**AC servo motor, 400 W, with encoder and leads**

**Who needs it**
- Builders of textile machines, who drive many small axes and need a compact servo motor that plugs into their harness.
- The motor works from an outside 200 V three-phase servo drive. The drive also handles overload, stopping and holding.

**Performance**
- 400 W at 3000 rpm: 1.3 N m continuous (S1), 3.8 N m peak. Top speed 5000 rpm.
- Rotor inertia below 0.45 kg cm².
- Shaft load 245 N radial, 15 mm in front of the mounting face, with 98 N axial either way. Bearing life 20,000 h at 3000 rpm.
- Position feedback from 5 V: 2500 pulses a turn, an index, and commutation data at standstill, on differential pairs.

**Fits**
- Flange 60 mm square. Machine plate with a 50 H7 bore and four M4 threads on a 70 mm circle; pilot 3 mm high.
- Shaft end 12 h6 with a 4 × 4 × 18 key and an M8 tip 12 mm long, ending 42 mm from the mounting face. The customer's hub is clamped by a nut and must run clear of the motor.
- One 4-way and one 14-way shrouded plug with 2.3 mm tabs, each on at least 150 mm of lead.

**Size and mass**
- At most 140 mm behind the mounting face.
- Motors stand in a row at 66 mm pitch. Outlets on one side only, within 48 mm of the shaft axis.
- Below 1.8 kg with leads.

**Environment**
- 40 °C air, lint. IP65 except at the plugs.
- The continuous rating applies to a single motor on a black aluminium plate, 130 × 120 × 12 mm.
- Electrical safety to IEC 60034-1.

**Business**
- 30,000 a year.
- A middle-priced product: cost matters, but not ahead of running life.

# The design

**What the numbers ask for**

The continuous rating sets the copper and the heat path, the peak sets the magnets and joints, and top speed sets the number of turns. The radial load lies 26.5 mm ahead of the front bearing's middle, and the bearings are 76.5 mm apart. The front one therefore carries 245 × 103 / 76.5 = 330 N and the rear one 85 N. At 30,000 a year, dies and moulds pay for most pieces.

**Fitting a round motor into a 60 mm square**

The mounting screws take the flange's corners, so the motor's own tie screws can't run there. I put four M3 × 80 screws at x = ±13, y = ±26.5 mm, inside two flat lobes on a 60 mm barrel. Each 3.4 mm hole leaves 0.8 mm to the stator bore and 1.8 mm outside. The heads sit in flange notches, 0.5 mm below the mounting face.

A die-cast can would save a joint. But 1° of draft over 55 mm takes almost 1 mm from a 3 mm wall. An extruded 6063 frame keeps one section and is only sawn, faced and bored before painting. The two ends carry bosses, seats and outlets, so they are A380 die castings with about 0.5 mm of stock on the cut faces. Spigots locate them in the frame. The radial load tilts the frame joint with 85 N × 68 mm, at most about 110 N a tie screw.

**Getting enough copper round each tooth**

A one-piece stator ring has to be wound through its slot openings. Here they are 1.1 mm wide, too narrow for a winding needle, and wider ones would raise the cogging. I split the stator into twelve T-shaped segments and wind each tooth in the open. That lays 49 turns of 0.56 mm wire in about 19 mm² of coil section, 63% copper. Twelve slots and eight poles let each coil sit on one tooth, with short end turns.

The stack is 137 sheets of 0.35 mm M270-35A, 47.95 mm long. Four coils in series make about 1.67 Ω a phase. I estimate 0.56 N m an ampere, so the rating, with some drag, needs about 2.4 A and the copper loses 3 × 2.4² × 1.67 × 1.39 = 40 W when hot. At 5000 rpm the warm motor generates 0.56 × 524 / √3 = 169 V between lines, and about 185 V cold. With 54 turns it would be 185 × 54 / 49 = 204 V, more than the drive has.

Folded polyester film, 0.125 mm thick, insulates the slots; moulded glass-filled PBT covers the stack's ends. The rear insulators hold terminal pins, so one ring board joins all twelve coils without loose joints.

The warm frame shrinks over the closed ring with 0.09 mm of grip. At 107 °C aluminium outgrows steel by about 0.05 mm on this diameter, so retaining compound and a 2 mm pin back up the fit.

**A light rotor that holds its magnets**

Sixteen neodymium magnets, 3 mm thick at the crown, sit between ribs on a 25 mm laminated core. Peak torque loads each bond with 3.8 / 0.0125 / 16 = 19 N over 215 mm², under 0.1 MPa; the adhesive isn't in the model yet. Glass tape is the second hold. The two magnet rows are staggered by 7.5° against cogging, and the rear row uses the same sheets turned over. The gap over the tape is 0.35 mm; fits and run-out may take about 0.09 mm of it.

The shaft is C45, turned and ground. Bending peaks at the front bearing with 245 × 26.5 / 331 = 20 MPa, and peak torque puts 3800 / 339 = 11 MPa of shear into the 12 mm end, somewhat more at the keyway. Even tripled for notches, the bending stays near 60 MPa, against a fatigue strength of about 250 MPa for C45, so fits decide its sizes rather than strength. Its shoulder stands 1.5 mm ahead of the pilot, which keeps the clamped hub clear.

**Which bearing stays put**

If the front bearing were fixed, heat would move the encoder disc by about 0.08 mm against its sensor, out of a 0.4 mm gap. I clamp the rear bearing (6001) under a sprung steel retainer and let the front one (6202) slide against a wave washer. An O-ring keeps the sliding ring from turning in its seat.

Rearward thrust and the 60 N preload add up to 158 N on the rear bearing. With 85 N radial that is an equivalent load of about 305 N. Against a catalogue rating of 5.1 kN it gives about 26,000 h at 3000 rpm. Forward thrust leaves it only 98 − 60 = 38 N. The front bearing, at 330 N against 7.8 kN, lasts longer.

**Reading 2500 lines beside a hot motor**

A magnet on the shaft's end would tolerate dust, but 2500 pulses give edges every 0.036°, finer than such a sensor's usual error. I take a glass disc with an optical sensor. At 14.5 mm radius a line pitch is 0.036 mm. A collimated emitter within 1° blurs an edge by 0.4 × tan 1° = 0.007 mm. A line is 0.018 mm wide, so the signal test must show whether that is sharp enough.

A pin clocks the hub to the rotor poles. The disc has 0.1 mm of room all round, so its lines can be centred on the running shaft before the glue sets. The die-cast encoder base turns ±4° in slots to set the commutation angle.

**Keeping lint and water out**

Stops on the cover and the cap set the squeeze of both flat gaskets at about 20%. The gaskets and the power lead's bush touch metal that I expect above 100 °C, so they are FKM. The frame joints take liquid sealant. A lip seal closes the shaft opening. It holds back no oil, so I choose one without a garter spring for its low drag.

**Leads**

The power cores are soldered to the ring board and leave through a grommet into a die-cast cap. A hexagon collar crimped on the jacket sits in a pocket there and takes pull and twist. The earth core has its own screw on the rear bracket. The encoder lead plugs into its board; its NBR bush is 0.8 mm longer than its seat, so the clamp squeezes it onto the jacket.

**Assembly and service**

The wound ring goes into the frame, then the connection board. The rear bracket, with its bearing, slides home along the power cores. The rotor enters from the front in a jig, because the magnets pull. Front bracket, tie screws and seal follow, then the outlet cap, the encoder and its cover.

Two clamp screws free the encoder lead and four more open the cover. The encoder can then be set through notches in its board. The tie screws and cover screws share four tapped holes from opposite ends. Changing the power lead means opening the motor.

**Check against the brief**

- **Power and torque:** to be tested. The estimates reach 1.3 and 3.8 N m, but full peak torque lasts only to about 3200 rpm.
- **Top speed:** to be tested. A cold motor leaves the 200 V drive little voltage; if it falls short, the coils need fewer turns.
- **Inertia:** met by calculation, about 0.37 of 0.45 kg cm². Magnets give 0.16, core and shaft 0.17, the rest about 0.04.
- **Shaft loads and bearing life:** met for fatigue, 26,000 h at the worse bearing. Grease life at this heat is to be tested.
- **Feedback:** resolution, index and commutation data are provided; the line driver for the differential pairs isn't drawn, and signal quality is to be tested.
- **Flange, pilot, shaft end and plugs:** met: 60 mm square, four 4.5 mm holes on 70 mm, pilot 50 h7 × 3 mm; 12 h6 with a 4 × 4 × 18 key, M8 tip 12 mm long ending at 42 mm; 4 and 14 ways, 2.3 mm tabs.
- **Leads:** met, about 195 and 255 mm for 150.
- **Length:** met, 123.5 of 140 mm.
- **Row pitch:** met, 60.1 of 66 mm over the labels.
- **Outlets:** met, 42.5 of 48 mm from the axis.
- **Mass:** met by estimate, 1.6 of 1.8 kg with leads.
- **IP65:** to be tested. The springless shaft lip is the weak spot; if it leaks, a sprung one must replace it.
- **40 °C air on the plate:** to be tested. I estimate 119 °C in the winding, whose polyester film is good for 130 °C. The encoder board's sockets and the power lead's jacket have no reserve, so both need types for more heat before release. A bright plate would add about 17 K, too much for the film. Motors in a row at 66 mm pitch have less plate each, so their continuous torque needs a test of its own. The frame gets too hot to touch, so it carries a heat label, whose print isn't in the model yet.
- **IEC 60034-1:** to be tested. The earth screw's head is 1.75 mm from the connection board, so outer copper must stay clear of it.
- **Volume:** not shown. The processes suit it, but winding 360,000 coils a year has still to be timed.
- **Cost:** not costed; a priced parts list has to come first.

design.py (build123d, millimetres) builds the pieces and their assembly, and ends with product, the parts list, where each made piece names the folder of its shop programs. Its other words: bodies: what moves as one, the first standing still; joins: how the copies of a body hold; joints: a tree, each at 0 in the pose drawn; flexible: thin and springy; cables: drawn only; order: each copy with the way it comes from, and how far; show: about six seconds of the product at work; stands: false if it is held, hung or bolted down; mounted: what a wall, door or bench holds; in_place: wound, tied or threaded where it sits; yearly: how many are made in a year; spec: the ratings, loads, sizes and flows of such a product; drives: what moves each axis; tolerances: datums, sizes and fits that matter, by piece. Part 1 of 3:

FILE: design.py
"""AC servo motor, 400 W, 60 mm frame: twelve wound segments, an eight-pole rotor, an optical encoder and two flying leads.

Pieces on the shaft's axis are drawn with Z along it, from the mounting face to the rear, and +Y toward the lead outlets.
"""

import functools
import math

from build123d import *


# ---- Body
BODY_D = 60
BODY_R = BODY_D / 2
FRAME_FROM, FRAME_TO, REAR_TO, COVER_FROM, BODY_LENGTH = 20, 75, 94.2, 95, 123.5
TIE_X, TIE_Y, TIE_L = 13, 26.5, 80  # tie screws; the cover screws share their holes
TIES = [(sx * TIE_X, sy * TIE_Y) for sy in (1, -1) for sx in (1, -1)]
RIB_R = BODY_R - TIE_Y
CHANNEL_W, CHANNEL_R, CHANNEL_EDGE = 19, 29.8, 0.5
FRAME_CREASE = 45  # where the frame's lobes leave its barrel
M3_CLEAR, M25_CLEAR = 3.4, 2.9
PITCH = {2.5: 0.45, 3: 0.5, 8: 1.25}
DRILL_POINT = 140
STOCK = 0.5  # on the cut faces of castings
SKIN_DRAFT, BOSS_DRAFT, CORE_DRAFT, POCKET_DRAFT = 1, 2, 2, 5
CAST_FILLET, LEAD_IN = 1, 0.5
DOWEL_D, DOWEL_L, DOWEL_GRIP, DOWEL_PLAY, PILOT_DRILL = 2.5, 6, 0.01, 0.03, 2.3  # ISO 2338

# ---- Flange: 60 square, four holes on a circle of 70, pilot 50 h7
FLANGE_T, FLANGE_CORNER, FLANGE_BLEND, FLANGE_EDGE, NECK_INSET = 7, 4, 1.2, 0.8, 0.2
BOLT_CIRCLE, BOLT_HOLE, BOLT_CHAMFER = 70, 4.5, 0.4
PILOT_D, PILOT_H = 50, 3
NOTCH_W, NOTCH_DEPTH = 6.4, 3.5
RECESS_D, RECESS_FLOOR, SEAL_BOSS_D = 45, 1, 30

# ---- Brackets, inside
FRAME_BORE, FRAME_STEP_BORE, SPIGOT_PLAY, SPIGOT_H = 54, 53, 0.01, 2.5  # the stator stops on the step between the two bores; spigots g6
FRONT_SPIGOT_D, REAR_SPIGOT_D = FRAME_STEP_BORE - SPIGOT_PLAY, FRAME_BORE - SPIGOT_PLAY
HOLLOW_D, FRONT_FLOOR, REAR_FLOOR = 51, 4.5, 92
FRONT_BEARING, REAR_BEARING = (15, 35, 11), (12, 28, 8)  # ISO 15: 6202 and 6001
FRONT_RACE, REAR_RACE = (21.4, 5.95), (17.1, 4.76)  # inner ring and ball diameters
FRONT_BEARING_AT = 6
REAR_BEARING_AT = REAR_FLOOR - REAR_BEARING[2]
JOURNAL_GRIP, COAXIAL = 0.01, 0.03  # journals 0.002 to 0.010 over size, within k6; seats H6, in line with their spigots
CREEP_CORD, CREEP_GROOVE, CREEP_DEPTH = 1.5, 2, 1.25  # an O-ring keeps the sliding ring from turning in its warm seat
FRONT_BOSS_D, FRONT_BOSS_TO, FRONT_BORE = 40.5, 17, 18
FRONT_RIBS, FRONT_RIB_W, FRONT_RIB_TO = 4, 2.5, 13
SEAL, SEAL_AT, SEAL_GRIP, SEAL_OVERSIZE = (15, 24, 5), -2, 0.2, 0.2  # rotary lip seal of a stock size
SEAL_TRACK_D = 14.95  # within 15 h11, so that the bearing passes over it untouched
WAVE_OD, WAVE_ID, WAVE_T, WAVES, WAVE_PRESS = 34.5, 29, 0.4, 3, 0.2
REAR_BOSS_D, REAR_BORE = 34, 23
RETAINER_T, RETAINER_OD, RETAINER_ID, RETAINER_R, EAR_R = 1.2, 33, 23.5, 18.3, 3.7
RETAINER_ANGLES = (0, 120, 240)
SCALLOP_R, SCALLOP_TO = 10, 14.2  # the retainer's bore is cut back at each ear, so that it bears on the ring between the screws
BOSS_FACE = REAR_BEARING_AT + 0.2  # the outer ring stands proud, so that the screws spring the retainer onto it
EARTH_R, EARTH_ANGLE, LUG_TURN, LUG_T, LUG_REACH, LUG_BARREL = 21, 45, 155, 0.7, 8.5, 3
LOCK_WASHER = (6, 3.2, 0.4)  # DIN 6798 A 3.2
PLATFORM_D, PLATFORM_TO, BASE_BOSS_FROM = 49.6, 95.5, 89.5
LEAD_HOLE, LEAD_HOLE_AT, GROMMET_BORE, GROMMET_L = 9, 84.5, 7.8, 5
LAND_FROM_Y, LAND_RISE, LAND_TO, LAND_DRAFT = 21, 0.7, 92.5, 1.5
BLIND_M3, BLIND_M25, TAP_RUN = 8.2, 5.4, 1

# ---- Stator
SEGMENTS, STACK_FROM, SHEETS, SHEET = 12, 23.5, 137, 0.35
STACK, SECTOR = SHEETS * SHEET, 360 / SEGMENTS
STACK_MIDDLE, STACK_TO = STACK_FROM + STACK / 2, STACK_FROM + STACK
SHRINK = 0.09  # the frame is warmed to go over the stator
STATOR_R, BORE_R = (FRAME_BORE + SHRINK) / 2, 16
TOOTH_W, YOKE_Y, SHOULDER_Y, SHOULDER_SLOPE, TIP_W, SLOT_CORNER = 4.6, 23.8, 16.9, 30, 7.2, 0.5
TONGUE_AT, TONGUE_R, TONGUE_PLAY = 25.8, 0.5, 0.02
PEG_AT, PEG_HOLE, PEG_D, PEG_H = 24.3, 1.2, 1.1, 1.5
STATOR_KEY_D, STATOR_KEY_L, KEY_NOTCH_PLAY, KEY_GROOVE_PLAY = 2, 20, 0.04, 0.3  # ISO 2338 pin, half in a segment's back and half in the frame
LINER_T, LINER_LIP, LINER_TUCK, LINER_OUT, LINER_EAR = 0.125, 2, 0.3, 1.5, 2  # stock film
SADDLE_W, SADDLE_H, SADDLE_EDGE, REBATE_H = TOOTH_W + 2 * LINER_T, 2.1, 0.6, LINER_OUT + 0.1
GUIDE_R, GUIDE_W, GUIDE_H, GUIDE_NOTCH = 25, 12, 5.9, 2.4
LIP_FROM_Y, LIP_W, LIP_H, RESIN_DRAFT = 16.2, 7, 4, 0.5
BLOCK_FROM_Y, BLOCK_W, BLOCK_H = 14, 6.4, 4.4  # terminal block on the rear insulator
PIN_X, PIN_Y, PIN_D, PIN_L, PIN_DEPTH, SOLDER_PLAY = 1.7, 15.3, 1, 5.5, 2, 0.04
COIL_FROM_Y, COIL_TO_Y, COIL_GAP, COIL_EDGE = 17, YOKE_Y - LINER_T, 0.17, 0.6
WIRE_D, TURNS, PIN_WRAPS = 0.56, 49, 2  # IEC 60317 grade 1, laid in six aligned layers
BOARD_T = 1.6
RING_BOARD_AT, RING_BOARD_D, RING_BOARD_BORE, PIN_HOLE, PHASE_HOLE = STACK_TO + GUIDE_H, 49.6, 17, 1.25, 1.3
PHASE_PADS = {"U": (-4.9, 19), "V": (0, 19.2), "W": (4.9, 19)}
SEGMENT_TURNS = [SECTOR * (k + 0.5) for k in range(SEGMENTS)]

# ---- Shaft and rotor
TIP_D, TIP_AT, SHAFT_D, SHAFT_AT = 8, -42, 12, -30  # M8 tip, 12 h6 keyed end
RELIEF_D, RELIEF_W, TIP_CHAMFER, SHAFT_CHAMFER = 6.3, 2, 1, 0.8
SHOULDER_AT, SHOULDER_EDGE = -PILOT_H - 1.5, 0.3  # a hub that the nut clamps on this shoulder runs clear of the pilot
KEY_W, KEY_L, KEY_AT, KEYWAY_W, KEYWAY_DEPTH, KEY_LEAN = 4, 18, -26, 3.97, 2.5, 7  # ISO 773 key, form B, in a P9 seat
COLLAR_D, CORE_BORE, CORE_GRIP, WAIST_D = 19, 16, 0.08, 14.5  # the core's seat is knurled and ground, and drawn plain over its crests
CORE_FLAT, CORE_FLAT_PLAY, CORE_FLAT_W = 7.3, 0.02, 8  # flat that clocks the poles to the key
STUB_D, STUB_PLAY, STUB_FROM, STUB_TO = 8, 0.005, 91.5, 101  # g5
HUB_PIN_AT, HUB_PIN_FROM, STUB_SLOT_FLOOR = 99.3, 2.7, 2.6  # pin and slot that clock the encoder hub to the poles
CORE_D, POLES, STAGGER, ROW_SHEETS, CORE_SHEET = 25, 8, 7.5, 49, 0.5  # each row is a sheet longer than its magnets
POLE_RIB_W, POLE_RIB_H, POLE_RIB_EDGE = 0.75, 0.6, 0.25  # between the magnets
MAGNET_T, MAGNET_EDGE, MAGNET_ARC, MAGNET_L = 3, 2.5, 41, 24
WRAP_T, BALANCE_D, BALANCE_T = 0.15, 26, 3
MIDDLE = STACK_FROM + MAGNET_L
CORE_FROM, CORE_TO = MIDDLE - ROW_SHEETS * CORE_SHEET, MIDDLE + ROW_SHEETS * CORE_SHEET
ROTOR_D = CORE_D + 2 * MAGNET_T

# ---- Encoder
BASE_D, BASE_T, BASE_BORE, BASE_SPIGOT_H, BASE_PLAY = 49.6, 3.5, 18, 2, 0.02  # spigot f6
BASE_TO = PLATFORM_TO + BASE_T
POST_R, POST_D, POST_DRAFT, POST_ANGLES, SLOT_ANGLES, SLOT_SWING = 21.2, 5, 1.5, (30, 150, 270), (130, 210, 330), 8
DOWEL_ANGLES, DOWEL_DEPTH, DOWEL_SLOT = (18, 162), 4, 0.6  # the dowels set the detector on its track; the far one stands in a slot
TRACK_R, TRACK_ANGLE, WINDOW_W = 14.5, 180, 5
DUST_ID, DUST_WALL, DUST_TO, DUST_EAR_T, DUST_EAR_W, DUST_ANGLES = 34.2, 0.8, 109.4, 2.2, 5.6, (100, 245)
HOLDER_D, HOLDER_TO, LED_AT = 7.6, 105.5, 101.5
LED_D, LED_RIM, LED_H, LED_LENS, LED_LEG, LED_PITCH = 4.7, (5.4, 0.5), 4.4, (4, 1), 4, 2.54  # TO-46 can with a collimating lens
DISC_D, DISC_BORE, DISC_T, DISC_GAP = 33, 13, 1, 0.4  # the lines lie on the face toward the detector
HUB_D, HUB_FLANGE_D, HUB_FLANGE_T, HUB_TO, HUB_BORE_TO = 16, 20, 1.5, 110, 102
DISC_PLAY = 0.2  # room to centre the lines on the running shaft
BOARD_AT, BOARD_D, BOARD_BORE, BOARD_FLAT, BOARD_HOLE, BOARD_DOWEL_HOLE = 110.5, 49, 8, 19, 2.7, 2.55
BOARD_TO = BOARD_AT + BOARD_T
KEY_NOTCH_R, KEY_NOTCH_D = 22.7, 7  # a hex key reaches the base's screws while the encoder runs
DETECTOR = (5, 5, 0.9)
DISC_AT = BOARD_AT - DETECTOR[2] - DISC_GAP - DISC_T
SOCKET_PITCH, SOCKET_ENDS, SOCKET_L, SOCKET_H, SOCKET_WALL, INNER_PLUG_OUT = 1.25, 4.5, 4.05, 4.25, 0.6, 1.8  # JST GH
WAYS, SOCKET_Y, LED_WAYS, LED_SOCKET_R, LED_WIRE_D = 11, 16, 2, 20, 0.8

# ---- Cover and lead outlets
COVER_CORNER, COVER_CORNER_X, COVER_BEVEL, COVER_BEVEL_ANGLE = 2.5, 14, 3, 35
SCREW_RECESS_D, SCREW_SEAT, COVER_SCREW_L, BEVEL_FROM = 9.6, 119.5, 30, BODY_LENGTH - COVER_BEVEL
COVER_BORE, COVER_END_T, COVER_DRAFT, COVER_PAD_R = 55.4, 2.2, 1.5, 6.4
GASKET_T, GASKET_INSET, GASKET_ID = 1, 0.4, PLATFORM_D + 0.2
COVER_BOSS_R, COVER_STOP_D, CAP_STOP_D, STOP_PLAY = 4, 4.8, 5.8, 0.2  # cover and cap seat on stops, which set their gaskets' squeeze
OUTLET_W, OUTLET_FOOT, OUTLET_L, OUTLET_TILT, OUTLET_DRAFT = 24.6, 32.2, 14, 22, 3
OUTLET_SHOULDER, OUTLET_ROUND = (36.3, 115.3), 8
CLAMP_W, CLAMP_T, CLAMP_CORNER, CLAMP_SCREW_X, CLAMP_SINK_D, CLAMP_SINK, CLAMP_BEVEL = 23, 2.7, 2, 8.2, 5.3, 0.8, 1.8
ENCODER_LEAD_D, ENCODER_LEAD_HOLE = 6.8, 7.5
BUSH_D, BUSH_SEAT, BUSH_SQUEEZE = 10, 3.2, 0.8  # the bush fills its seat, so that the clamp drives it into the jacket
OUTLET_PIN_D, OUTLET_PIN_AT, OUTLET_DEPTH = 4.6, 103.3, 10.5
SAVER, SAVER_AT, SAVER_FLOOR, ROOF_W, ROOF_Y = (18.6, 9), 110.3, 30, 18.6, 28.1  # pocket behind the outlet and roof under it
CAP_W, CAP_FROM, CAP_TO, CAP_SCREW_AT, CAP_SCREW_X, CAP_CORNER = 29, 68.5, 91.5, 80, 9, 1.5
CAP_H, CAP_SKIRT, CAP_TOP_W, CAP_SLOPE_L, CAP_REAR_H, CAP_SEAT = 11.5, 4, 13, 7.5, 7, 3.4
CAP_GASKET_T, CAP_GAP, CAP_WALL, CAP_ROOM_W, CAP_LIP, CAP_THREAD = 1.2, 0.95, 2, 8.6, 2, 4
CAP_Y = BODY_R + CAP_GAP
POWER_LEAD_D, POWER_LEAD_Y, POWER_CORE_D, SIGNAL_CORE_D = 7, 35, 2, 0.9
POWER_BUSH_D, POWER_BUSH_L, POWER_BUSH_SQUEEZE, LEAD_GRIP = 10, 3, 0.3, 0.2
ANCHOR_AF, ANCHOR_BORE, ANCHOR_L, ANCHOR_PLAY = 8.2, 6.2, 2.5, 0.5  # hexagon collar, crimped into the power lead's jacket
CAP_RIB_T, CAP_RIB_GAP, ANCHOR_ARCH_RISE = 1.4, 7.4, 1.2  # rib and pocket that hold the collar against pull and twist

# ---- Labels, left blank
LABEL_T = 0.1
HEAT_LABEL_AT, HEAT_LABEL_R = 42.5, 8
CAUTION_LABEL_AT, CAUTION_LABEL, RATING_LABEL_AT, RATING_LABEL = 67.5, (13, 31.5), (105, -1), (17.5, 23)

# ---- Plugs with 2.3 mm tabs (090 series): body and shroud as width, length, height
POWER_BODY, POWER_SHROUD, POWER_LATCH, POWER_GRID = (9, 19, 12), (14, 19, 13), (11, 9.5, 7), (2, 2, 4.9, 5.5)
ENCODER_BODY, ENCODER_SHROUD, ENCODER_LATCH, ENCODER_GRID = (27, 17, 11), (33, 17, 13), (15, 17, 3), (7, 2, 3.7, 5)
PLUG_WALL, CAVITY, TAB, TAB_OUT, CRIMP_AT = 1.1, (3, 3.8), (2.3, 0.64), 10, 5
ENCODER_RIBS, ENCODER_CUT_BACK, LANCE_WINDOW, LANCE_AT, PLUG_GROOVE = (-11, -4, 4, 11), (25, 2.5), (2.6, 4), 14, (1, 0.4)


def polar(r, angle):
    return r * math.cos(math.radians(angle)), r * math.sin(math.radians(angle))


def lean(length, angle):
    """How far a face at that angle moves over a length."""
    return length * math.tan(math.radians(angle))


def level(z):
    return Plane.XY.offset(z)


FOOT = (Align.CENTER, Align.CENTER, Align.MIN)
HEAD = (Align.CENTER, Align.CENTER, Align.MAX)


# ================================================================ Shared sketches and features
def lobed_outline(inset=0.0, corner_x=TIE_X, corner_r=RIB_R, crease=None):
    """The barrel with its two lobes, whose flanks are tangent to it, or leave it in a crease at that angle."""
    big, small, corner = BODY_R - inset, corner_r - inset, Vector(corner_x, BODY_R - corner_r)
    start, start_r = (corner - Vector(polar(big, crease)), 0) if crease else (corner, big)
    flank = math.degrees(math.atan2(start.Y, start.X) - math.acos((start_r - small) / start.length))
    foot = Vector(polar(big, crease or flank))
    heel, crown, top = (corner + Vector(polar(small, a)) for a in (flank, (flank + 90) / 2, 90))
    with BuildSketch() as outline:
        with BuildLine():
            for sx in (1, -1):
                ThreePointArc((sx * foot.X, -foot.Y), (sx * big, 0), (sx * foot.X, foot.Y))
                Line((-top.X, sx * top.Y), (top.X, sx * top.Y))
                for sy in (1, -1):
                    Line((sx * foot.X, sy * foot.Y), (sx * heel.X, sy * heel.Y))
                    ThreePointArc(*[(sx * p.X, sy * p.Y) for p in (heel, crown, top)])
        make_face()
    face = outline.face()
    return face if face.normal_at().Z > 0 else -face


def channel_outline():
    """The channel between the two ribs, opposite the outlets."""
    with BuildSketch() as outline:
        with Locations((0, -BODY_R)):
            Rectangle(CHANNEL_W, 2 * RIB_R)
        Circle(CHANNEL_R, mode=Mode.SUBTRACT)
    return outline.face()


def keyhole_outline(width, reach):
    """A slot that is round about the origin and runs out along +X."""
    with BuildSketch() as outline:
        with Locations((reach / 2, 0)):
            SlotCenterToCenter(reach, width)
    return outline.face()


def drafted(outline, start, end, draft):
    """A sketch drawn out along Z; it narrows on its way by the draft."""
    with BuildPart() as body:
        with BuildSketch(level(start)):
            add(outline)
        extrude(amount=end - start, taper=draft)
    return body.part


def turned(profile, rounded=(), radius=CAST_FILLET):
    """A profile of (radius, z) revolved about Z; the corners listed are rounded."""
    with BuildPart() as body:
        with BuildSketch(Plane.XZ) as section:
            Polygon(*profile, align=None)
            if rounded:
                fillet([v for v in section.vertices() if any(math.dist((v.X, v.Y), profile[k]) < 1e-6 for k in rounded)], radius)
        revolve(axis=Axis.Z)
    return body.part


def cast_spigot(d, start, end):
    """A register as cast, with its stock, draft and root fillet."""
    root, sunk = d / 2 + STOCK, start - math.copysign(STOCK, end - start)
    return turned([(0, sunk), (root + CAST_FILLET, sunk), (root + CAST_FILLET, start), (root, start), (root - lean(abs(end - start), BOSS_DRAFT), end), (0, end)], rounded=(3,), radius=STOCK)


def tapped_hole(d, depth):
    """A blind tapped hole from z = 0 down, with the drill's run and point."""
    core = (d - PITCH[d]) / 2
    return turned([(0, 0), (d / 2, 0), (d / 2, -depth), (core, -depth), (core, -depth - TAP_RUN), (0, -depth - TAP_RUN - lean(core, 90 - DRILL_POINT / 2))])


def reamed_hole(d, depth):
    """A blind reamed hole from z = 0 down, with the run and point of its pilot drill."""
    pilot = PILOT_DRILL / 2
    return turned([(0, 0), (d / 2, 0), (d / 2, -depth), (pilot, -depth), (pilot, -depth - TAP_RUN), (0, -depth - TAP_RUN - lean(pilot, 90 - DRILL_POINT / 2))])


def facing_front(z):
    """A plane at z whose normal points to the shaft's tip; its Y is the piece's -Y."""
    return Plane((0, 0, z), x_dir=(1, 0, 0), z_dir=(0, 0, -1))


OUTLET_MID = (0, OUTLET_FOOT + polar(OUTLET_L / 2, OUTLET_TILT)[1], COVER_FROM + polar(OUTLET_L / 2, OUTLET_TILT)[0])
OUTLET = Plane(OUTLET_MID, x_dir=(1, 0, 0), z_dir=(0, *polar(1, -OUTLET_TILT)))
OUTLET_RIDGE = (OUTLET_FOOT + polar(OUTLET_L, OUTLET_TILT)[1], COVER_FROM + polar(OUTLET_L, OUTLET_TILT)[0])
PAD = Plane((0, BODY_R, CAP_SCREW_AT), x_dir=(-1, 0, 0), z_dir=(0, 1, 0))  # its Y runs to the rear


# ================================================================ Housing
@functools.cache
def front_casting():
    face, boss, hollow = -STOCK, FRONT_BOSS_D / 2, HOLLOW_D / 2
    lip, nose, spigot_end = FRAME_FROM + STOCK, -PILOT_H - STOCK, FRAME_FROM + SPIGOT_H + STOCK
    seat, seal, seal_floor = FRONT_BEARING[1] / 2 - STOCK / 2, SEAL[1] / 2 - STOCK / 2, SEAL_AT + SEAL[2] - STOCK
    with BuildSketch() as square:
        RectangleRounded(BODY_D, BODY_D, FLANGE_CORNER)
    with BuildPart() as flange:
        add(drafted(square.sketch, face, FLANGE_T, SKIN_DRAFT))
        fillet(flange.edges().group_by(Axis.Z)[-1], FLANGE_EDGE)
    with BuildPart() as edge_waste:
        with Locations((0, 0, FLANGE_T)):
            Box(2 * BODY_D, 2 * BODY_D, 2 * FLANGE_EDGE, align=HEAD)
        add([flange.part, drafted(lobed_outline(-FLANGE_BLEND), 0, FLANGE_T + 1, SKIN_DRAFT)], mode=Mode.SUBTRACT)
    with BuildPart() as casting:
        with BuildSketch(level(face)):
            Rectangle(BODY_D + 10, BODY_D + 10)
        extrude(amount=FLANGE_T - face)
        add(drafted(lobed_outline(NECK_INSET), FLANGE_T, lip, SKIN_DRAFT))
        fillet(casting.faces().filter_by(Plane.XY).sort_by(Axis.Z)[1].inner_wires()[0].edges(), FLANGE_BLEND)
        add(drafted(square.sketch, face, lip + 1, SKIN_DRAFT), mode=Mode.INTERSECT)
        add(drafted(channel_outline(), FLANGE_T, lip + 1, -SKIN_DRAFT), mode=Mode.SUBTRACT)
        add(edge_waste.part, mode=Mode.SUBTRACT)
        with PolarLocations(BOLT_CIRCLE / 2, 4, 45), Locations((0, 0, FLANGE_T)):
            Cone(BOLT_HOLE / 2 - BOLT_CHAMFER, BOLT_HOLE / 2 + BOLT_CHAMFER, 2 * BOLT_CHAMFER, align=HEAD, mode=Mode.SUBTRACT)
        for d, start, end in ((FRONT_SPIGOT_D, lip, spigot_end), (PILOT_D, face, nose)):
            add(cast_spigot(d, start, end))
        add(turned([(0, spigot_end), (hollow, spigot_end), (hollow - lean(spigot_end - FRONT_FLOOR, CORE_DRAFT), FRONT_FLOOR),
                    (boss + lean(FRONT_BOSS_TO - FRONT_FLOOR, CORE_DRAFT), FRONT_FLOOR), (boss, FRONT_BOSS_TO), (seat, FRONT_BOSS_TO),
                    (seat - lean(FRONT_BOSS_TO - FRONT_FLOOR, CORE_DRAFT), FRONT_FLOOR + STOCK), (FRONT_BORE / 2 - STOCK / 2, FRONT_FLOOR + STOCK),
                    (FRONT_BORE / 2 - STOCK, seal_floor), (seal - lean(seal_floor - nose, BOSS_DRAFT * 1.5), seal_floor), (seal, nose), (0, nose)],
                   rounded=(2, 3, 6, 9)), mode=Mode.SUBTRACT)
        slope = lean(RECESS_FLOOR - nose, POCKET_DRAFT)
        add(turned([(SEAL_BOSS_D / 2, nose), (RECESS_D / 2, nose), (RECESS_D / 2 - slope, RECESS_FLOOR), (SEAL_BOSS_D / 2 + slope, RECESS_FLOOR)], rounded=(2, 3)), mode=Mode.SUBTRACT)
        with BuildSketch(level(FRONT_FLOOR - 1)):
            with PolarLocations((boss + hollow) / 2, FRONT_RIBS):
                Rectangle(hollow - boss + 2, FRONT_RIB_W)
        extrude(amount=FRONT_RIB_TO - FRONT_FLOOR + 1, taper=CORE_DRAFT)
    return casting.part


# What the lathe takes off, as (radius, z) in the order of the cut
FRONT_SPIGOT = [(HOLLOW_D / 2 - 1, FRAME_FROM + SPIGOT_H), (FRONT_SPIGOT_D / 2 - LEAD_IN, FRAME_FROM + SPIGOT_H), (FRONT_SPIGOT_D / 2, FRAME_FROM + SPIGOT_H - LEAD_IN), (FRONT_SPIGOT_D / 2, FRAME_FROM), (BODY_R + 4, FRAME_FROM)]
FRONT_SEAT_R, CREEP_AT = FRONT_BEARING[1] / 2, FRONT_BEARING_AT + FRONT_BEARING[2] / 2
FRONT_SEAT = [(FRONT_SEAT_R + LEAD_IN, FRONT_BOSS_TO), (FRONT_SEAT_R, FRONT_BOSS_TO - LEAD_IN), (FRONT_SEAT_R, FRONT_FLOOR), (FRONT_BORE / 2, FRONT_FLOOR), (FRONT_BORE / 2, RECESS_FLOOR)]
FRONT_PILOT = [(SEAL[1] / 2 - 1, -PILOT_H), (PILOT_D / 2 - LEAD_IN, -PILOT_H), (PILOT_D / 2, LEAD_IN - PILOT_H), (PILOT_D / 2, 0), (BOLT_CIRCLE / 2 + 7, 0)]
SEAL_SEAT = [(SEAL[1] / 2 + LEAD_IN, -PILOT_H), (SEAL[1] / 2, 2 * LEAD_IN - PILOT_H), (SEAL[1] / 2, SEAL_AT + SEAL[2]), (FRONT_BORE / 2 - 1, SEAL_AT + SEAL[2])]


def off_outside(path, way):
    """All that lies beyond an outside cut; way is +1 toward the rear."""
    z = path[0][1] + way
    return turned([*path, (path[-1][0], z), (path[0][0], z)])


def off_inside(path):
    """All that lies within a bored profile."""
    return turned([(0, path[0][1]), *path, (0, path[-1][1])])


def make_front_bracket():
    with BuildPart() as bracket:
        add(front_casting())
        add([off_outside(FRONT_SPIGOT, 1), off_outside(FRONT_PILOT, -1)], mode=Mode.SUBTRACT)
        add(off_inside(FRONT_SEAT), mode=Mode.SUBTRACT)
        add(off_inside(SEAL_SEAT), mode=Mode.SUBTRACT)
        with Locations((0, 0, CREEP_AT)):
            Cylinder(FRONT_SEAT_R + CREEP_DEPTH, CREEP_GROOVE, mode=Mode.SUBTRACT)
        with BuildSketch():
            for x, y in TIES:
                with Locations(Location((x, y), math.copysign(90, y))):
                    add(keyhole_outline(NOTCH_W, NOTCH_W))
        extrude(amount=NOTCH_DEPTH, mode=Mode.SUBTRACT)
        with Locations(*TIES):
            Cylinder(M3_CLEAR / 2, FRAME_FROM, align=FOOT, mode=Mode.SUBTRACT)
        with PolarLocations(BOLT_CIRCLE / 2, 4, 45):
            Cylinder(BOLT_HOLE / 2, FLANGE_T + FLANGE_BLEND, align=FOOT, mode=Mode.SUBTRACT)
    return bracket.part


def frame_outline():
    with BuildSketch() as outline:
        add(lobed_outline(crease=FRAME_CREASE))
        add(channel_outline(), mode=Mode.SUBTRACT)
        fillet([v for v in outline.vertices() if abs(abs(v.X) - CHANNEL_W / 2) < 1e-6], CHANNEL_EDGE)
    return outline.face()


def key_groove_outline():
    """The extruded groove for the stator's key, behind the first segment."""
    with BuildSketch() as outline:
        with Locations(Location(polar(STATOR_R, 90 + SEGMENT_TURNS[0]), 270 + SEGMENT_TURNS[0])):
            add(keyhole_outline(STATOR_KEY_D + KEY_GROOVE_PLAY, STATOR_KEY_D))
    return outline.face()


FRAME_SEAT = [(FRAME_BORE / 2 + 0.3, FRAME_TO), (FRAME_BORE / 2, FRAME_TO - LEAD_IN), (FRAME_BORE / 2, STACK_FROM),
              (FRAME_STEP_BORE / 2, STACK_FROM), (FRAME_STEP_BORE / 2, FRAME_FROM + LEAD_IN), (FRAME_STEP_BORE / 2 + 0.3, FRAME_FROM)]


def make_frame():
    with BuildPart() as frame:
        with BuildSketch(level(FRAME_FROM)):
            add(frame_outline())
            add(key_groove_outline(), mode=Mode.SUBTRACT)
            with Locations(*TIES):
                Circle(M3_CLEAR / 2, mode=Mode.SUBTRACT)
        extrude(amount=FRAME_TO - FRAME_FROM)
        add(off_inside(FRAME_SEAT), mode=Mode.SUBTRACT)
    return frame.part


@functools.cache
def rear_casting():
    face, back, top, hollow = FRAME_TO - STOCK, REAR_TO + STOCK, PLATFORM_TO + STOCK, HOLLOW_D / 2
    nose, boss_from, boss, seat = face - SPIGOT_H, BOSS_FACE - STOCK, REAR_BOSS_D / 2, REAR_BEARING[1] / 2 - STOCK / 2
    with BuildSketch() as land:
        add(lobed_outline(-LAND_RISE))
        split(bisect_by=Plane.XZ.offset(-LAND_FROM_Y), keep=Keep.BOTTOM)
    with BuildSketch() as bosses:
        Circle(boss)
        for r, angle in [*[(RETAINER_R, a) for a in RETAINER_ANGLES], (EARTH_R, EARTH_ANGLE)]:
            with Locations(Location(polar(min(r, RETAINER_R), angle), angle)):
                add(keyhole_outline(2 * EAR_R - 1, hollow - RETAINER_R - 1))
        fillet([v for v in bosses.vertices() if abs(math.hypot(v.X, v.Y) - boss) < 1e-6 and abs(v.Y) > 1e-6], 2 * CAST_FILLET)
    with BuildPart() as casting:
        add(drafted(lobed_outline(), face, back, SKIN_DRAFT))
        add(drafted(channel_outline(), face, back + 1, -SKIN_DRAFT), mode=Mode.SUBTRACT)
        add(drafted(land.sketch, face, LAND_TO, LAND_DRAFT))
        for d, start, end in ((REAR_SPIGOT_D, face, nose), (PLATFORM_D, back, top)):
            add(cast_spigot(d, start, end))
        add(turned([(0, nose), (hollow, nose), (hollow - lean(REAR_FLOOR - nose, CORE_DRAFT), REAR_FLOOR), (0, REAR_FLOOR)], rounded=(2,)), mode=Mode.SUBTRACT)
        add(drafted(bosses.sketch, boss_from, REAR_FLOOR + 1, -CORE_DRAFT))
        for angle in SLOT_ANGLES:
            with Locations(Location(polar(POST_R - 4, angle), angle)):
                add(drafted(keyhole_outline(2 * EAR_R - 1, hollow - POST_R + 3), BASE_BOSS_FROM, REAR_FLOOR + 1, -POCKET_DRAFT))
        add(turned([(0, boss_from), (seat, boss_from), (seat - lean(REAR_BEARING[2], BOSS_DRAFT * 1.5), REAR_FLOOR - STOCK), (REAR_BORE / 2 - STOCK / 2, REAR_FLOOR - STOCK),
                    (REAR_BORE / 2 - STOCK, top), (0, top)], rounded=(2,)), mode=Mode.SUBTRACT)
    return casting.part


REAR_SPIGOT = [(HOLLOW_D / 2 - 1, FRAME_TO - SPIGOT_H), (REAR_SPIGOT_D / 2 - LEAD_IN, FRAME_TO - SPIGOT_H), (REAR_SPIGOT_D / 2, FRAME_TO - SPIGOT_H + LEAD_IN), (REAR_SPIGOT_D / 2, FRAME_TO), (BODY_R + 5, FRAME_TO)]
REAR_SEAT_R, BOSS_FACE_R = REAR_BEARING[1] / 2, 24.8
REAR_SEAT = [(BOSS_FACE_R, BOSS_FACE - 1), (BOSS_FACE_R, BOSS_FACE), (REAR_SEAT_R + LEAD_IN, BOSS_FACE), (REAR_SEAT_R, BOSS_FACE + LEAD_IN),
             (REAR_SEAT_R, REAR_FLOOR), (REAR_BORE / 2, REAR_FLOOR), (REAR_BORE / 2, PLATFORM_TO + 1)]
REAR_PLATFORM = [(REAR_BORE / 2 - 1, PLATFORM_TO), (PLATFORM_D / 2 - LEAD_IN, PLATFORM_TO), (PLATFORM_D / 2, PLATFORM_TO - LEAD_IN), (PLATFORM_D / 2, REAR_TO), (BODY_R + 4, REAR_TO)]
BOSS_HOLES = [*[polar(RETAINER_R, a) for a in RETAINER_ANGLES], polar(EARTH_R, EARTH_ANGLE)]
BASE_HOLES = [polar(POST_R, a) for a in SLOT_ANGLES]
WALL_DEPTH = 6  # through the wall under the outlet pad


def make_rear_bracket():
    with BuildPart() as bracket:
        add(rear_casting())
        add([off_outside(REAR_SPIGOT, -1), off_outside(REAR_PLATFORM, 1)], mode=Mode.SUBTRACT)
        add(off_inside(REAR_SEAT), mode=Mode.SUBTRACT)
        with Locations(PAD):
            Box(BODY_D, BODY_D, 2, align=FOOT, mode=Mode.SUBTRACT)
            with Locations((CAP_SCREW_X, 0), (-CAP_SCREW_X, 0)):
                add(tapped_hole(3, CAP_THREAD), mode=Mode.SUBTRACT)
            with Locations((0, LEAD_HOLE_AT - CAP_SCREW_AT)):
                Cylinder(LEAD_HOLE / 2, WALL_DEPTH, align=HEAD, mode=Mode.SUBTRACT)
        with Locations(*[(x, y, FRAME_TO) for x, y in TIES]):
            Cylinder(1.5, REAR_TO - FRAME_TO, align=FOOT, mode=Mode.SUBTRACT)
        with Locations(*[(x, y, PLATFORM_TO) for x, y in BASE_HOLES]):
            Cylinder(1.5, PLATFORM_TO - BASE_BOSS_FROM, align=HEAD, mode=Mode.SUBTRACT)
        with Locations(facing_front(BOSS_FACE)), Locations(*[(x, -y) for x, y in BOSS_HOLES]):
            add(tapped_hole(3, BLIND_M3), mode=Mode.SUBTRACT)
    return bracket.part


def retainer_outline():
    with BuildSketch() as outline:
        Circle(RETAINER_OD / 2)
        with PolarLocations(RETAINER_R, len(RETAINER_ANGLES)):
            Circle(EAR_R)
        fillet([v for v in outline.vertices() if abs(math.hypot(v.X, v.Y) - RETAINER_OD / 2) < 1e-6], 2)
    return outline.face()


def retainer_bore():
    with BuildSketch() as bore:
        Circle(RETAINER_ID / 2)
        with PolarLocations(SCALLOP_TO - SCALLOP_R, len(RETAINER_ANGLES)):
            Circle(SCALLOP_R)
        fillet([v for v in bore.vertices() if abs(math.hypot(v.X, v.Y) - RETAINER_ID / 2) < 1e-6], 2)
    return bore.face()


def make_retainer():
    with BuildPart() as retainer:
        with BuildSketch():
            add(retainer_outline())
            add(retainer_bore(), mode=Mode.SUBTRACT)
            with PolarLocations(RETAINER_R, len(RETAINER_ANGLES)):
                Circle(M3_CLEAR / 2, mode=Mode.SUBTRACT)
        extrude(amount=RETAINER_T)
    return retainer.part


def outlet_pin():
    """The die's slide cores the lead's hole along Y; it is drilled out square to the outlet."""
    with BuildPart() as pin:
        with BuildSketch(Plane.XZ.offset(-TIE_Y)):
            with Locations((0, OUTLET_PIN_AT)):
                Circle(OUTLET_PIN_D / 2)
        extrude(amount=TIE_Y - OUTLET_RIDGE[0], taper=-OUTLET_DRAFT)
    return pin.part


def outlet_saver():
    """The same slide takes the metal out of the boss behind the outlet."""
    with BuildPart() as saver:
        with BuildSketch(Plane.XZ.offset(-OUTLET_RIDGE[0] - 0.5)) as plan:
            with Locations((0, SAVER_AT)):
                Rectangle(*SAVER)
            with Locations((0, OUTLET_MID[2])):
                Circle(BUSH_D / 2 + COVER_END_T, mode=Mode.SUBTRACT)
            fillet(plan.vertices(), 1.6)
        extrude(amount=OUTLET_RIDGE[0] + 0.5 - SAVER_FLOOR, taper=OUTLET_DRAFT)
        fillet(saver.edges().group_by(Axis.Y)[0], CAST_FILLET)
    return saver.part


def cover_room():
    ceiling = BODY_LENGTH - COVER_END_T
    depth, slope = ceiling - COVER_FROM, lean(ceiling - COVER_FROM, COVER_DRAFT)
    with BuildPart() as room:
        with Locations((0, 0, COVER_FROM)):
            Cone(COVER_BORE / 2, COVER_BORE / 2 - slope, depth, align=FOOT)
            with Locations(*[Location(at, math.copysign(90, at[1])) for at in TIES]):
                Cone(COVER_BOSS_R, COVER_BOSS_R + slope, depth, align=FOOT, mode=Mode.SUBTRACT)
        fillet([e for e in room.edges() if e.bounding_box().size.Z > 1 and abs(e.center().Y) > 1], 2)
        fillet(room.edges().group_by(Axis.Z)[-1], CAST_FILLET)
        with BuildSketch(level(COVER_FROM)):
            with Locations((0, ROOF_Y)):
                RectangleRounded(ROOF_W, 10, 1.5, align=(Align.CENTER, Align.MAX))
        extrude(amount=SAVER_AT - COVER_FROM, taper=SKIN_DRAFT)
        with Locations(*[(x, y, SCREW_SEAT - COVER_END_T) for x, y in TIES]):
            Cone(COVER_PAD_R, COVER_PAD_R + lean(5, POCKET_DRAFT), 5, align=FOOT, mode=Mode.SUBTRACT)
    return room.part


def outlet_plan(grow=0.0):
    """The outlet boss seen from above; it narrows to the rear."""
    half, less = OUTLET_W / 2 + grow, lean(BEVEL_FROM - COVER_FROM, OUTLET_DRAFT)
    with BuildPart() as plan:
        with BuildSketch(Plane.XZ.offset(-TIE_Y)):
            Polygon((-half, COVER_FROM), (half, COVER_FROM), (half - less, BEVEL_FROM), (less - half, BEVEL_FROM), align=None)
        extrude(amount=-BODY_R)
    return plan.part


@functools.cache
def cover_casting():
    with BuildPart() as boss:
        with BuildSketch(Plane.YZ) as side:
            Polygon((TIE_Y + 1, COVER_FROM), (OUTLET_FOOT, COVER_FROM), OUTLET_RIDGE, OUTLET_SHOULDER, (BODY_R - 1.2, BEVEL_FROM), (TIE_Y + 1, BEVEL_FROM), align=None)
            fillet(side.vertices().sort_by_distance(OUTLET_SHOULDER)[0], OUTLET_ROUND)
        extrude(amount=OUTLET_W, both=True)
        add(outlet_plan(), mode=Mode.INTERSECT)
        fillet([e for e in boss.edges() if e.center().Y > BODY_R and e.center().Z > OUTLET_RIDGE[1] + 1], CAST_FILLET)
    with BuildPart() as casting:
        add(drafted(lobed_outline(0, COVER_CORNER_X, COVER_CORNER), COVER_FROM, BEVEL_FROM, SKIN_DRAFT))
        extrude(casting.faces().sort_by(Axis.Z)[-1], amount=COVER_BEVEL, taper=COVER_BEVEL_ANGLE)
        fillet(casting.edges().group_by(Axis.Z)[2], 2 * CAST_FILLET)
        add(boss.part)
        for x, y in TIES:
            with Locations(Location((x, y), math.degrees(math.atan2(y, x)) - math.copysign(15, x * y))):
                add(drafted(keyhole_outline(SCREW_RECESS_D, SCREW_RECESS_D), SCREW_SEAT, BODY_LENGTH + 1, -POCKET_DRAFT), mode=Mode.SUBTRACT)
        add(cover_room(), mode=Mode.SUBTRACT)
        with BuildSketch(level(COVER_FROM)):
            with Locations(*TIES):
                Circle(COVER_STOP_D / 2)
        extrude(amount=REAR_TO - COVER_FROM, taper=POCKET_DRAFT)
        add([outlet_pin(), outlet_saver()], mode=Mode.SUBTRACT)
    return casting.part


def make_cover():
    with BuildPart() as cover:
        add(cover_casting())
        with Locations(*[(x, y, REAR_TO) for x, y in TIES]):
            Cylinder(M3_CLEAR / 2, SCREW_SEAT - REAR_TO, align=FOOT, mode=Mode.SUBTRACT)
        with Locations(OUTLET):
            Cylinder(BUSH_D / 2, BUSH_SEAT, align=HEAD, mode=Mode.SUBTRACT)
            Cylinder(ENCODER_LEAD_HOLE / 2, OUTLET_DEPTH, align=HEAD, mode=Mode.SUBTRACT)
            with Locations((CLAMP_SCREW_X, 0), (-CLAMP_SCREW_X, 0)):
                add(tapped_hole(2.5, BLIND_M25), mode=Mode.SUBTRACT)
    return cover.part


def cover_gasket_outline():
    """It runs inside the cover's screws and stops."""
    with BuildSketch() as outline:
        add(lobed_outline(GASKET_INSET))
        for x, y in TIES:
            with Locations(Location((x, y), math.degrees(math.atan2(y, x)))):
                add(keyhole_outline(COVER_STOP_D + STOP_PLAY, COVER_STOP_D), mode=Mode.SUBTRACT)
    return outline.face()


def make_cover_gasket():
    with BuildPart() as gasket:
        with BuildSketch():
            add(cover_gasket_outline())
            Circle(GASKET_ID / 2, mode=Mode.SUBTRACT)
        extrude(amount=GASKET_T)
    return gasket.part


def make_lead_clamp():
    with BuildPart() as clamp:
        with BuildSketch():
            RectangleRounded(CLAMP_W, OUTLET_L, CLAMP_CORNER)
        extrude(amount=CLAMP_T, taper=OUTLET_DRAFT)
        fillet(clamp.edges().group_by(Axis.Z)[-1], 0.5)
        with BuildSketch(Plane.YZ):
            with Locations((-OUTLET_L / 2, CLAMP_T)):
                RegularPolygon(CLAMP_BEVEL, 4)
        extrude(amount=CLAMP_W, both=True, mode=Mode.SUBTRACT)
        hole = ENCODER_LEAD_HOLE / 2
        add(turned([(0, 0), (hole, 0), (hole + lean(CLAMP_T, 2 * POCKET_DRAFT), CLAMP_T), (0, CLAMP_T)]), mode=Mode.SUBTRACT)
        for side in (1, -1):
            with Locations(Location((side * CLAMP_SCREW_X, 0), 90 - side * 90)):
                Cone(M25_CLEAR / 2, M25_CLEAR / 2 + lean(CLAMP_T, POCKET_DRAFT), CLAMP_T, align=FOOT, mode=Mode.SUBTRACT)
                add(drafted(keyhole_outline(CLAMP_SINK_D, CLAMP_SINK_D), CLAMP_T - CLAMP_SINK, CLAMP_T + 1, -2 * POCKET_DRAFT), mode=Mode.SUBTRACT)
    return clamp.part


def make_encoder_bush():
    with BuildPart() as bush:
        with BuildSketch():
            Circle(BUSH_D / 2)
            Circle((ENCODER_LEAD_D - LEAD_GRIP) / 2, mode=Mode.SUBTRACT)
        extrude(amount=BUSH_SEAT + BUSH_SQUEEZE)
    return bush.part


CAP_FRONT, CAP_REAR, CAP_AXIS = CAP_FROM - CAP_SCREW_AT, CAP_TO - CAP_SCREW_AT, POWER_LEAD_Y - CAP_Y
BUSH_FROM, BUSH_TO, CAP_ROOM_TO = CAP_FRONT + CAP_LIP, CAP_FRONT + CAP_LIP + POWER_BUSH_L, CAP_REAR - 3
POCKET_FROM = BUSH_TO + CAP_RIB_T
POCKET_TO = POCKET_FROM + ANCHOR_L + ANCHOR_PLAY


def arch_outline(d, centre, foot):
    """Round over a centre at that height, with legs that spread down to the foot."""
    x, y = polar(d / 2, OUTLET_DRAFT)
    spread = x + lean(centre + y - foot, OUTLET_DRAFT)
    with BuildSketch() as outline:
        with BuildLine():
            ThreePointArc((x, centre + y), (0, centre + d / 2), (-x, centre + y))
            Polyline((-x, centre + y), (-spread, foot), (spread, foot), (x, centre + y))
        make_face()
    return outline.face()


def cap_skin():
    """The cap's origin lies between its screws, on the gasket; Y runs to the rear."""
    rise = (CAP_H - CAP_REAR_H) / CAP_SLOPE_L
    with BuildPart() as skin:
        with BuildSketch():
            with Locations((0, (CAP_FRONT + CAP_REAR) / 2)):
                RectangleRounded(CAP_W, CAP_REAR - CAP_FRONT, CAP_CORNER)
        extrude(amount=CAP_H + 1, taper=OUTLET_DRAFT)
        with BuildSketch(Plane.XZ) as gable:
            Polygon((-CAP_W / 2 - 1, 0), (CAP_W / 2 + 1, 0), (CAP_W / 2 + 1, CAP_SKIRT - 1), (CAP_TOP_W / 2, CAP_H), (-CAP_TOP_W / 2, CAP_H), (-CAP_W / 2 - 1, CAP_SKIRT - 1), align=None)
            fillet(gable.vertices().group_by(Axis.Y)[-1], 3)
        extrude(amount=CAP_W, both=True, mode=Mode.INTERSECT)
        with BuildSketch(Plane.YZ):
            Polygon((CAP_REAR + 1, CAP_REAR_H - rise), (CAP_REAR + 1, CAP_H + rise), (CAP_REAR - CAP_SLOPE_L - 1, CAP_H + rise), align=None)
        extrude(amount=CAP_W, both=True, mode=Mode.SUBTRACT)
        fillet([e for e in skin.faces().sort_by(Axis.Y)[0].edges() if e.center().Z > CAP_SKIRT + 1], 0.8)
    return skin.part


def cap_room():
    """From the front: the lead's mouth, the bush's seat, the rib, the collar's pocket and the room where the cores turn down."""
    def seat(start, end):
        foot, top = lean(CAP_AXIS, OUTLET_DRAFT), lean(CAP_H - CAP_AXIS, OUTLET_DRAFT)
        return [(start - foot, 0), (end + foot, 0), (end - top, CAP_H), (start + top, CAP_H)]

    slope, roof = lean(CAP_H, POCKET_DRAFT) / 2, CAP_H - CAP_WALL
    sides = (seat(CAP_FRONT - 1, BUSH_FROM + 1), seat(BUSH_FROM, BUSH_TO), seat(BUSH_TO - 1, POCKET_FROM + 1), seat(POCKET_FROM, POCKET_TO),
             [(POCKET_TO - 1, 0), (CAP_ROOM_TO, 0), (CAP_ROOM_TO - slope, CAP_REAR_H - 0.3), (CAP_REAR - CAP_SLOPE_L - 0.5, roof), (POCKET_TO - 1, roof)])
    arches = (arch_outline(POWER_LEAD_D + 0.8, CAP_AXIS, 0), arch_outline(POWER_BUSH_D, CAP_AXIS, 0), arch_outline(CAP_RIB_GAP, CAP_AXIS, 0),
              arch_outline(ANCHOR_AF + ANCHOR_PLAY, CAP_AXIS + ANCHOR_ARCH_RISE, 0), arch_outline(CAP_ROOM_W - 0.4, CAP_AXIS + 0.5, 0))
    with BuildPart() as room:
        for side, arch in zip(sides, arches):
            with BuildPart():
                with BuildSketch(Plane.YZ):
                    Polygon(*side, align=None)
                extrude(amount=CAP_W, both=True)
                with BuildSketch(Plane.XZ):
                    add(arch)
                extrude(amount=CAP_W, both=True, mode=Mode.INTERSECT)
    return room.part


@functools.cache
def cap_casting():
    stop, hole, foot = CAP_STOP_D / 2, M3_CLEAR / 2, -CAP_GAP - STOCK
    slope = lean(-foot, OUTLET_DRAFT)
    with BuildPart() as casting:
        add(cap_skin())
        for side in (1, -1):
            with Locations(Location((side * CAP_SCREW_X, 0), 90 - side * 90)):
                add(drafted(keyhole_outline(NOTCH_W, NOTCH_W), CAP_SEAT, CAP_H + 1, -OUTLET_DRAFT), mode=Mode.SUBTRACT)
                add(turned([(0, foot), (stop - slope, foot), (stop, 0), (0, 0)]))
                add(turned([(0, foot), (hole + slope, foot), (hole, 0), (hole + lean(CAP_SEAT, OUTLET_DRAFT), CAP_SEAT), (0, CAP_SEAT)]), mode=Mode.SUBTRACT)
        add(cap_room(), mode=Mode.SUBTRACT)
    return casting.part


def make_outlet_cap():
    """Its stops are milled and left bare: they earth it to the rear bracket's pad."""
    with BuildPart() as cap:
        add(cap_casting())
        split(bisect_by=level(-CAP_GAP), keep=Keep.TOP)
    return cap.part


def cap_gasket_outline():
    with BuildSketch() as outline:
        with Locations((0, (CAP_FRONT + CAP_REAR) / 2)):
            RectangleRounded(CAP_W, CAP_REAR - CAP_FRONT, CAP_CORNER)
        with Locations((0, CAP_FRONT)):
            Rectangle(POWER_BUSH_D + 2 * POWER_BUSH_SQUEEZE + 0.4, 2 * (BUSH_TO - CAP_FRONT), mode=Mode.SUBTRACT)
            RectangleRounded(CAP_ROOM_W - 0.2, 2 * (CAP_ROOM_TO - 0.2 - CAP_FRONT), 3, mode=Mode.SUBTRACT)
    return outline.face()


def make_cap_gasket():
    with BuildPart() as gasket:
        with BuildSketch():
            add(cap_gasket_outline())
            with Locations((CAP_SCREW_X, 0), (-CAP_SCREW_X, 0)):
                Circle((CAP_STOP_D + STOP_PLAY) / 2, mode=Mode.SUBTRACT)
        extrude(amount=CAP_GASKET_T)
    return gasket.part


def make_power_bush():
    """Its origin lies on the lead's axis, which is Z."""
    with BuildPart() as bush:
        with BuildSketch():
            add(arch_outline(POWER_BUSH_D + 2 * POWER_BUSH_SQUEEZE, 0, BODY_R - POWER_LEAD_Y - POWER_BUSH_SQUEEZE))
            Circle((POWER_LEAD_D - LEAD_GRIP) / 2, mode=Mode.SUBTRACT)
        extrude(amount=POWER_BUSH_L)
    return bush.part


def make_lead_collar():
    """As crimped; its flats stand between the walls of the cap's pocket."""
    with BuildPart() as collar:
        with BuildSketch():
            RegularPolygon(ANCHOR_AF / 2, 6, major_radius=False, rotation=30)
            Circle(ANCHOR_BORE / 2, mode=Mode.SUBTRACT)
        extrude(amount=ANCHOR_L)
    return collar.part

def label(outline, start, end, draft):
    """A film that lies on the barrel's upper side; the outline is drawn along and across the axis."""
    with BuildPart() as film:
        less = lean(end - start, draft)
        add(turned([(BODY_R, start), (BODY_R + LABEL_T, start), (BODY_R + LABEL_T - less, end), (BODY_R - less, end)]))
        with BuildSketch(Plane((0, 0, 0), x_dir=(0, 0, 1), z_dir=(-1, 0, 0))):
            add(outline)
        extrude(amount=BODY_D, mode=Mode.INTERSECT)
    return film.part


def make_heat_label():
    with BuildSketch() as outline:
        with Locations((HEAT_LABEL_AT, -HEAT_LABEL_R / 4)):
            RegularPolygon(HEAT_LABEL_R, 3, rotation=90)
        fillet(outline.vertices(), 0.8)
    return label(outline.sketch, FRAME_FROM, FRAME_TO, 0)


def make_caution_label():
    with BuildSketch() as outline:
        with Locations((CAUTION_LABEL_AT, 0)):
            RectangleRounded(*CAUTION_LABEL, 0.5)
    return label(outline.sketch, FRAME_FROM, FRAME_TO, 0)


def make_rating_label():
    with BuildSketch() as outline:
        with Locations(RATING_LABEL_AT):
            RectangleRounded(*RATING_LABEL, 0.5)
    return label(outline.sketch, COVER_FROM, BEVEL_FROM, SKIN_DRAFT)


# ================================================================ Stator; a segment's tooth stands along Y
def segment_outline():
    half, tooth, tip = SECTOR / 2, TOOTH_W / 2, TIP_W / 2
    side = [polar(STATOR_R, 90 - half), (lean(YOKE_Y, half), YOKE_Y), (tooth, YOKE_Y), (tooth, SHOULDER_Y),
            (tip, SHOULDER_Y - lean(tip - tooth, SHOULDER_SLOPE)), (tip, math.sqrt(BORE_R**2 - tip**2))]
    other = [(-x, y) for x, y in side]
    with BuildSketch() as outline:
        with BuildLine():
            ThreePointArc(other[0], (0, STATOR_R), side[0])
            Polyline(*side)
            ThreePointArc(side[-1], (0, BORE_R), other[-1])
            Polyline(*other)
        make_face()
        fillet([v for v in outline.vertices() if abs(abs(v.X) - tooth) < 1e-6], SLOT_CORNER)
        with Locations(polar(TONGUE_AT, 90 + half)):
            Circle(TONGUE_R)
        with Locations(polar(TONGUE_AT, 90 - half)):
            Circle(TONGUE_R + TONGUE_PLAY, mode=Mode.SUBTRACT)
        with Locations((0, STATOR_R)):
            Circle((STATOR_KEY_D + KEY_NOTCH_PLAY) / 2, mode=Mode.SUBTRACT)
    return outline.face()


def make_stator_lamination():
    with BuildPart() as lamination:
        with BuildSketch():
            add(segment_outline())
            with Locations((0, PEG_AT)):
                Circle(PEG_HOLE / 2, mode=Mode.SUBTRACT)
        extrude(amount=SHEET)
    return lamination.part


def liner_path():
    """The middle of the film: over the tooth's shoulder, up its flank, along the yoke, down the coil's open side and in under the coil."""
    half = LINER_T / 2
    flank, top, bottom = TOOTH_W / 2 + half, YOKE_Y - half, COIL_FROM_Y - half
    knee, inset = Vector(flank, SHOULDER_Y + lean(half, 45 - SHOULDER_SLOPE / 2)), COIL_GAP - half / math.cos(math.radians(SECTOR / 2))
    flap = [Vector(lean(y, SECTOR / 2) - inset, y) for y in (top, bottom)]
    return [knee + Vector(polar(LINER_LIP, -SHOULDER_SLOPE)), knee, Vector(flank, top), *flap, Vector(SADDLE_W / 2 + LINER_TUCK, bottom)]


LINER_FOLD_R, EAR_INSET = SLOT_CORNER - LINER_T / 2, 0.8


def make_slot_liner():
    """It wraps the coil on the tooth's +X side, evenly about z = 0. Its flap parts the phases, and has an ear at each end between the end turns."""
    path = liner_path()
    down = (path[4] - path[3]).normalized() * EAR_INSET
    with BuildPart() as liner:
        with BuildSketch():
            with BuildLine():
                FilletPolyline(*path, radius=LINER_FOLD_R)
            trace(line_width=LINER_T)
        extrude(amount=STACK / 2 + LINER_OUT, both=True)
        with BuildSketch():
            with BuildLine():
                Line(path[3] + down, path[4] - down)
            trace(line_width=LINER_T)
        extrude(amount=STACK / 2 + LINER_OUT + LINER_EAR, both=True)
    return liner.part


def liner_rebate():
    """Both slots, carried on past the stack's end as far as the liners stand out."""
    with BuildPart() as rebate:
        with BuildSketch():
            with Locations((0, LIP_FROM_Y - 1)):
                Rectangle(GUIDE_W + 1, YOKE_Y - LIP_FROM_Y + 1, align=(Align.CENTER, Align.MIN))
            add(segment_outline(), mode=Mode.SUBTRACT)
        extrude(amount=REBATE_H)
    return rebate.part


def make_insulator():
    """It stands on the stack's end at z = 0, with its peg in the laminations, and traps the ends of both liners."""
    with BuildSketch() as outer:
        Circle(GUIDE_R)
        with Locations((0, COIL_TO_Y + 2)):
            Rectangle(GUIDE_W, 4, mode=Mode.INTERSECT)
    with BuildSketch() as inner:
        with Locations((0, (LIP_FROM_Y + COIL_FROM_Y) / 2)):
            Rectangle(LIP_W, COIL_FROM_Y - LIP_FROM_Y)
    with BuildPart() as insulator:
        with BuildSketch(Plane.XZ.offset(0.5 - COIL_FROM_Y)) as saddle:
            Rectangle(SADDLE_W, SADDLE_H, align=(Align.CENTER, Align.MIN))
            fillet(saddle.vertices().group_by(Axis.Y)[-1], SADDLE_EDGE)
        extrude(amount=COIL_FROM_Y - COIL_TO_Y - 1)
        add([drafted(outer.sketch, 0, GUIDE_H, RESIN_DRAFT), drafted(inner.sketch, 0, LIP_H, RESIN_DRAFT)])
        with BuildSketch(Plane.XZ.offset(-COIL_TO_Y)):
            with Locations((0, GUIDE_H)):
                Trapezoid(GUIDE_NOTCH + 1, GUIDE_H - SADDLE_H - 1, 80, rotation=180, align=(Align.CENTER, Align.MIN))
        extrude(amount=3, both=True, mode=Mode.SUBTRACT)
        add(liner_rebate(), mode=Mode.SUBTRACT)
        with BuildSketch():
            with Locations((0, PEG_AT)):
                Circle(PEG_D / 2)
        extrude(amount=-PEG_H, taper=RESIN_DRAFT)
    return insulator.part


PINS, PIN_AT = [(PIN_X, PIN_Y), (-PIN_X, PIN_Y)], BLOCK_H - PIN_DEPTH


def make_terminal_insulator():
    """The rear insulator; a block on its lip is moulded round the two pins on which the coil starts and ends."""
    with BuildSketch() as block:
        with Locations((0, BLOCK_FROM_Y)):
            RectangleRounded(BLOCK_W, (LIP_FROM_Y + COIL_FROM_Y) / 2 - BLOCK_FROM_Y, 0.3, align=(Align.CENTER, Align.MIN))
    with BuildPart() as insulator:
        add([make_insulator(), drafted(block.sketch, REBATE_H, BLOCK_H, RESIN_DRAFT)])
        with Locations(*[(x, y, PIN_AT) for x, y in PINS]):
            add(make_pin(PIN_D, PIN_L), mode=Mode.SUBTRACT)
    return insulator.part


def make_pin(d, length):
    with BuildPart() as pin:
        Cylinder(d / 2, length, align=FOOT)
        chamfer(pin.edges().filter_by(GeomType.CIRCLE), d / 10)
    return pin.part


def make_coil():
    length, wrap_at, wrap_r = STACK + 2 * SADDLE_H, STACK / 2 + BLOCK_H, (PIN_D + SOLDER_PLAY) / 2
    build = lean(COIL_TO_Y, SECTOR / 2) - COIL_GAP - SADDLE_W / 2
    with BuildPart() as coil:
        with BuildSketch(Plane.XZ.offset(-COIL_TO_Y)):
            RectangleRounded(SADDLE_W + 2 * build, length + 2 * build, SADDLE_EDGE + build)
        extrude(amount=COIL_TO_Y - COIL_FROM_Y, taper=SECTOR / 2)
        fillet([*coil.edges().group_by(Axis.Y)[0], *coil.edges().group_by(Axis.Y)[-1]], COIL_EDGE)
        with BuildSketch(Plane.XZ.offset(-COIL_TO_Y)):
            RectangleRounded(SADDLE_W, length, SADDLE_EDGE)
        extrude(amount=COIL_TO_Y - COIL_FROM_Y, mode=Mode.SUBTRACT)
        chamfer([edge for end in (0, -1) for edge in coil.faces().sort_by(Axis.Y)[end].inner_wires()[0].edges()], SLOT_CORNER / 2)
        with BuildSketch(Plane.XZ.offset(-PIN_Y)):
            with Locations(*[(x, wrap_at + PIN_WRAPS * WIRE_D / 2) for x, _ in PINS]):
                Circle(WIRE_D / 2)
        extrude(amount=PIN_Y - COIL_TO_Y + 1)
        with Locations(*[(x, y, wrap_at) for x, y in PINS]):
            Cylinder(wrap_r + WIRE_D, PIN_WRAPS * WIRE_D, align=FOOT)
            Cylinder(wrap_r, PIN_WRAPS * WIRE_D, align=FOOT, mode=Mode.SUBTRACT)
    return coil.part


# Start and end pin of each coil on the connection board
COIL_PINS = [[tuple(Vector(pin).rotate(Axis.Z, turn))[:2] for pin in PINS] for turn in SEGMENT_TURNS]


def make_connection_board():
    with BuildPart() as board:
        with BuildSketch():
            Circle(RING_BOARD_D / 2)
            Circle(RING_BOARD_BORE / 2, mode=Mode.SUBTRACT)
            with Locations(*[pin for pair in COIL_PINS for pin in pair]):
                Circle(PIN_HOLE / 2, mode=Mode.SUBTRACT)
            with Locations(*PHASE_PADS.values()):
                Circle(PHASE_HOLE / 2, mode=Mode.SUBTRACT)
        extrude(amount=BOARD_T)
    return board.part


# ================================================================ Rotor
FRONT_JOURNAL_D, REAR_JOURNAL_D = FRONT_BEARING[0] + JOURNAL_GRIP, REAR_BEARING[0] + JOURNAL_GRIP
CORE_SEAT_D, COLLAR_FROM, COLLAR_TO = CORE_BORE + CORE_GRIP, FRONT_BEARING_AT + FRONT_BEARING[2], CORE_FROM - BALANCE_T
CORE_SEAT_TO = CORE_TO + BALANCE_T + 1
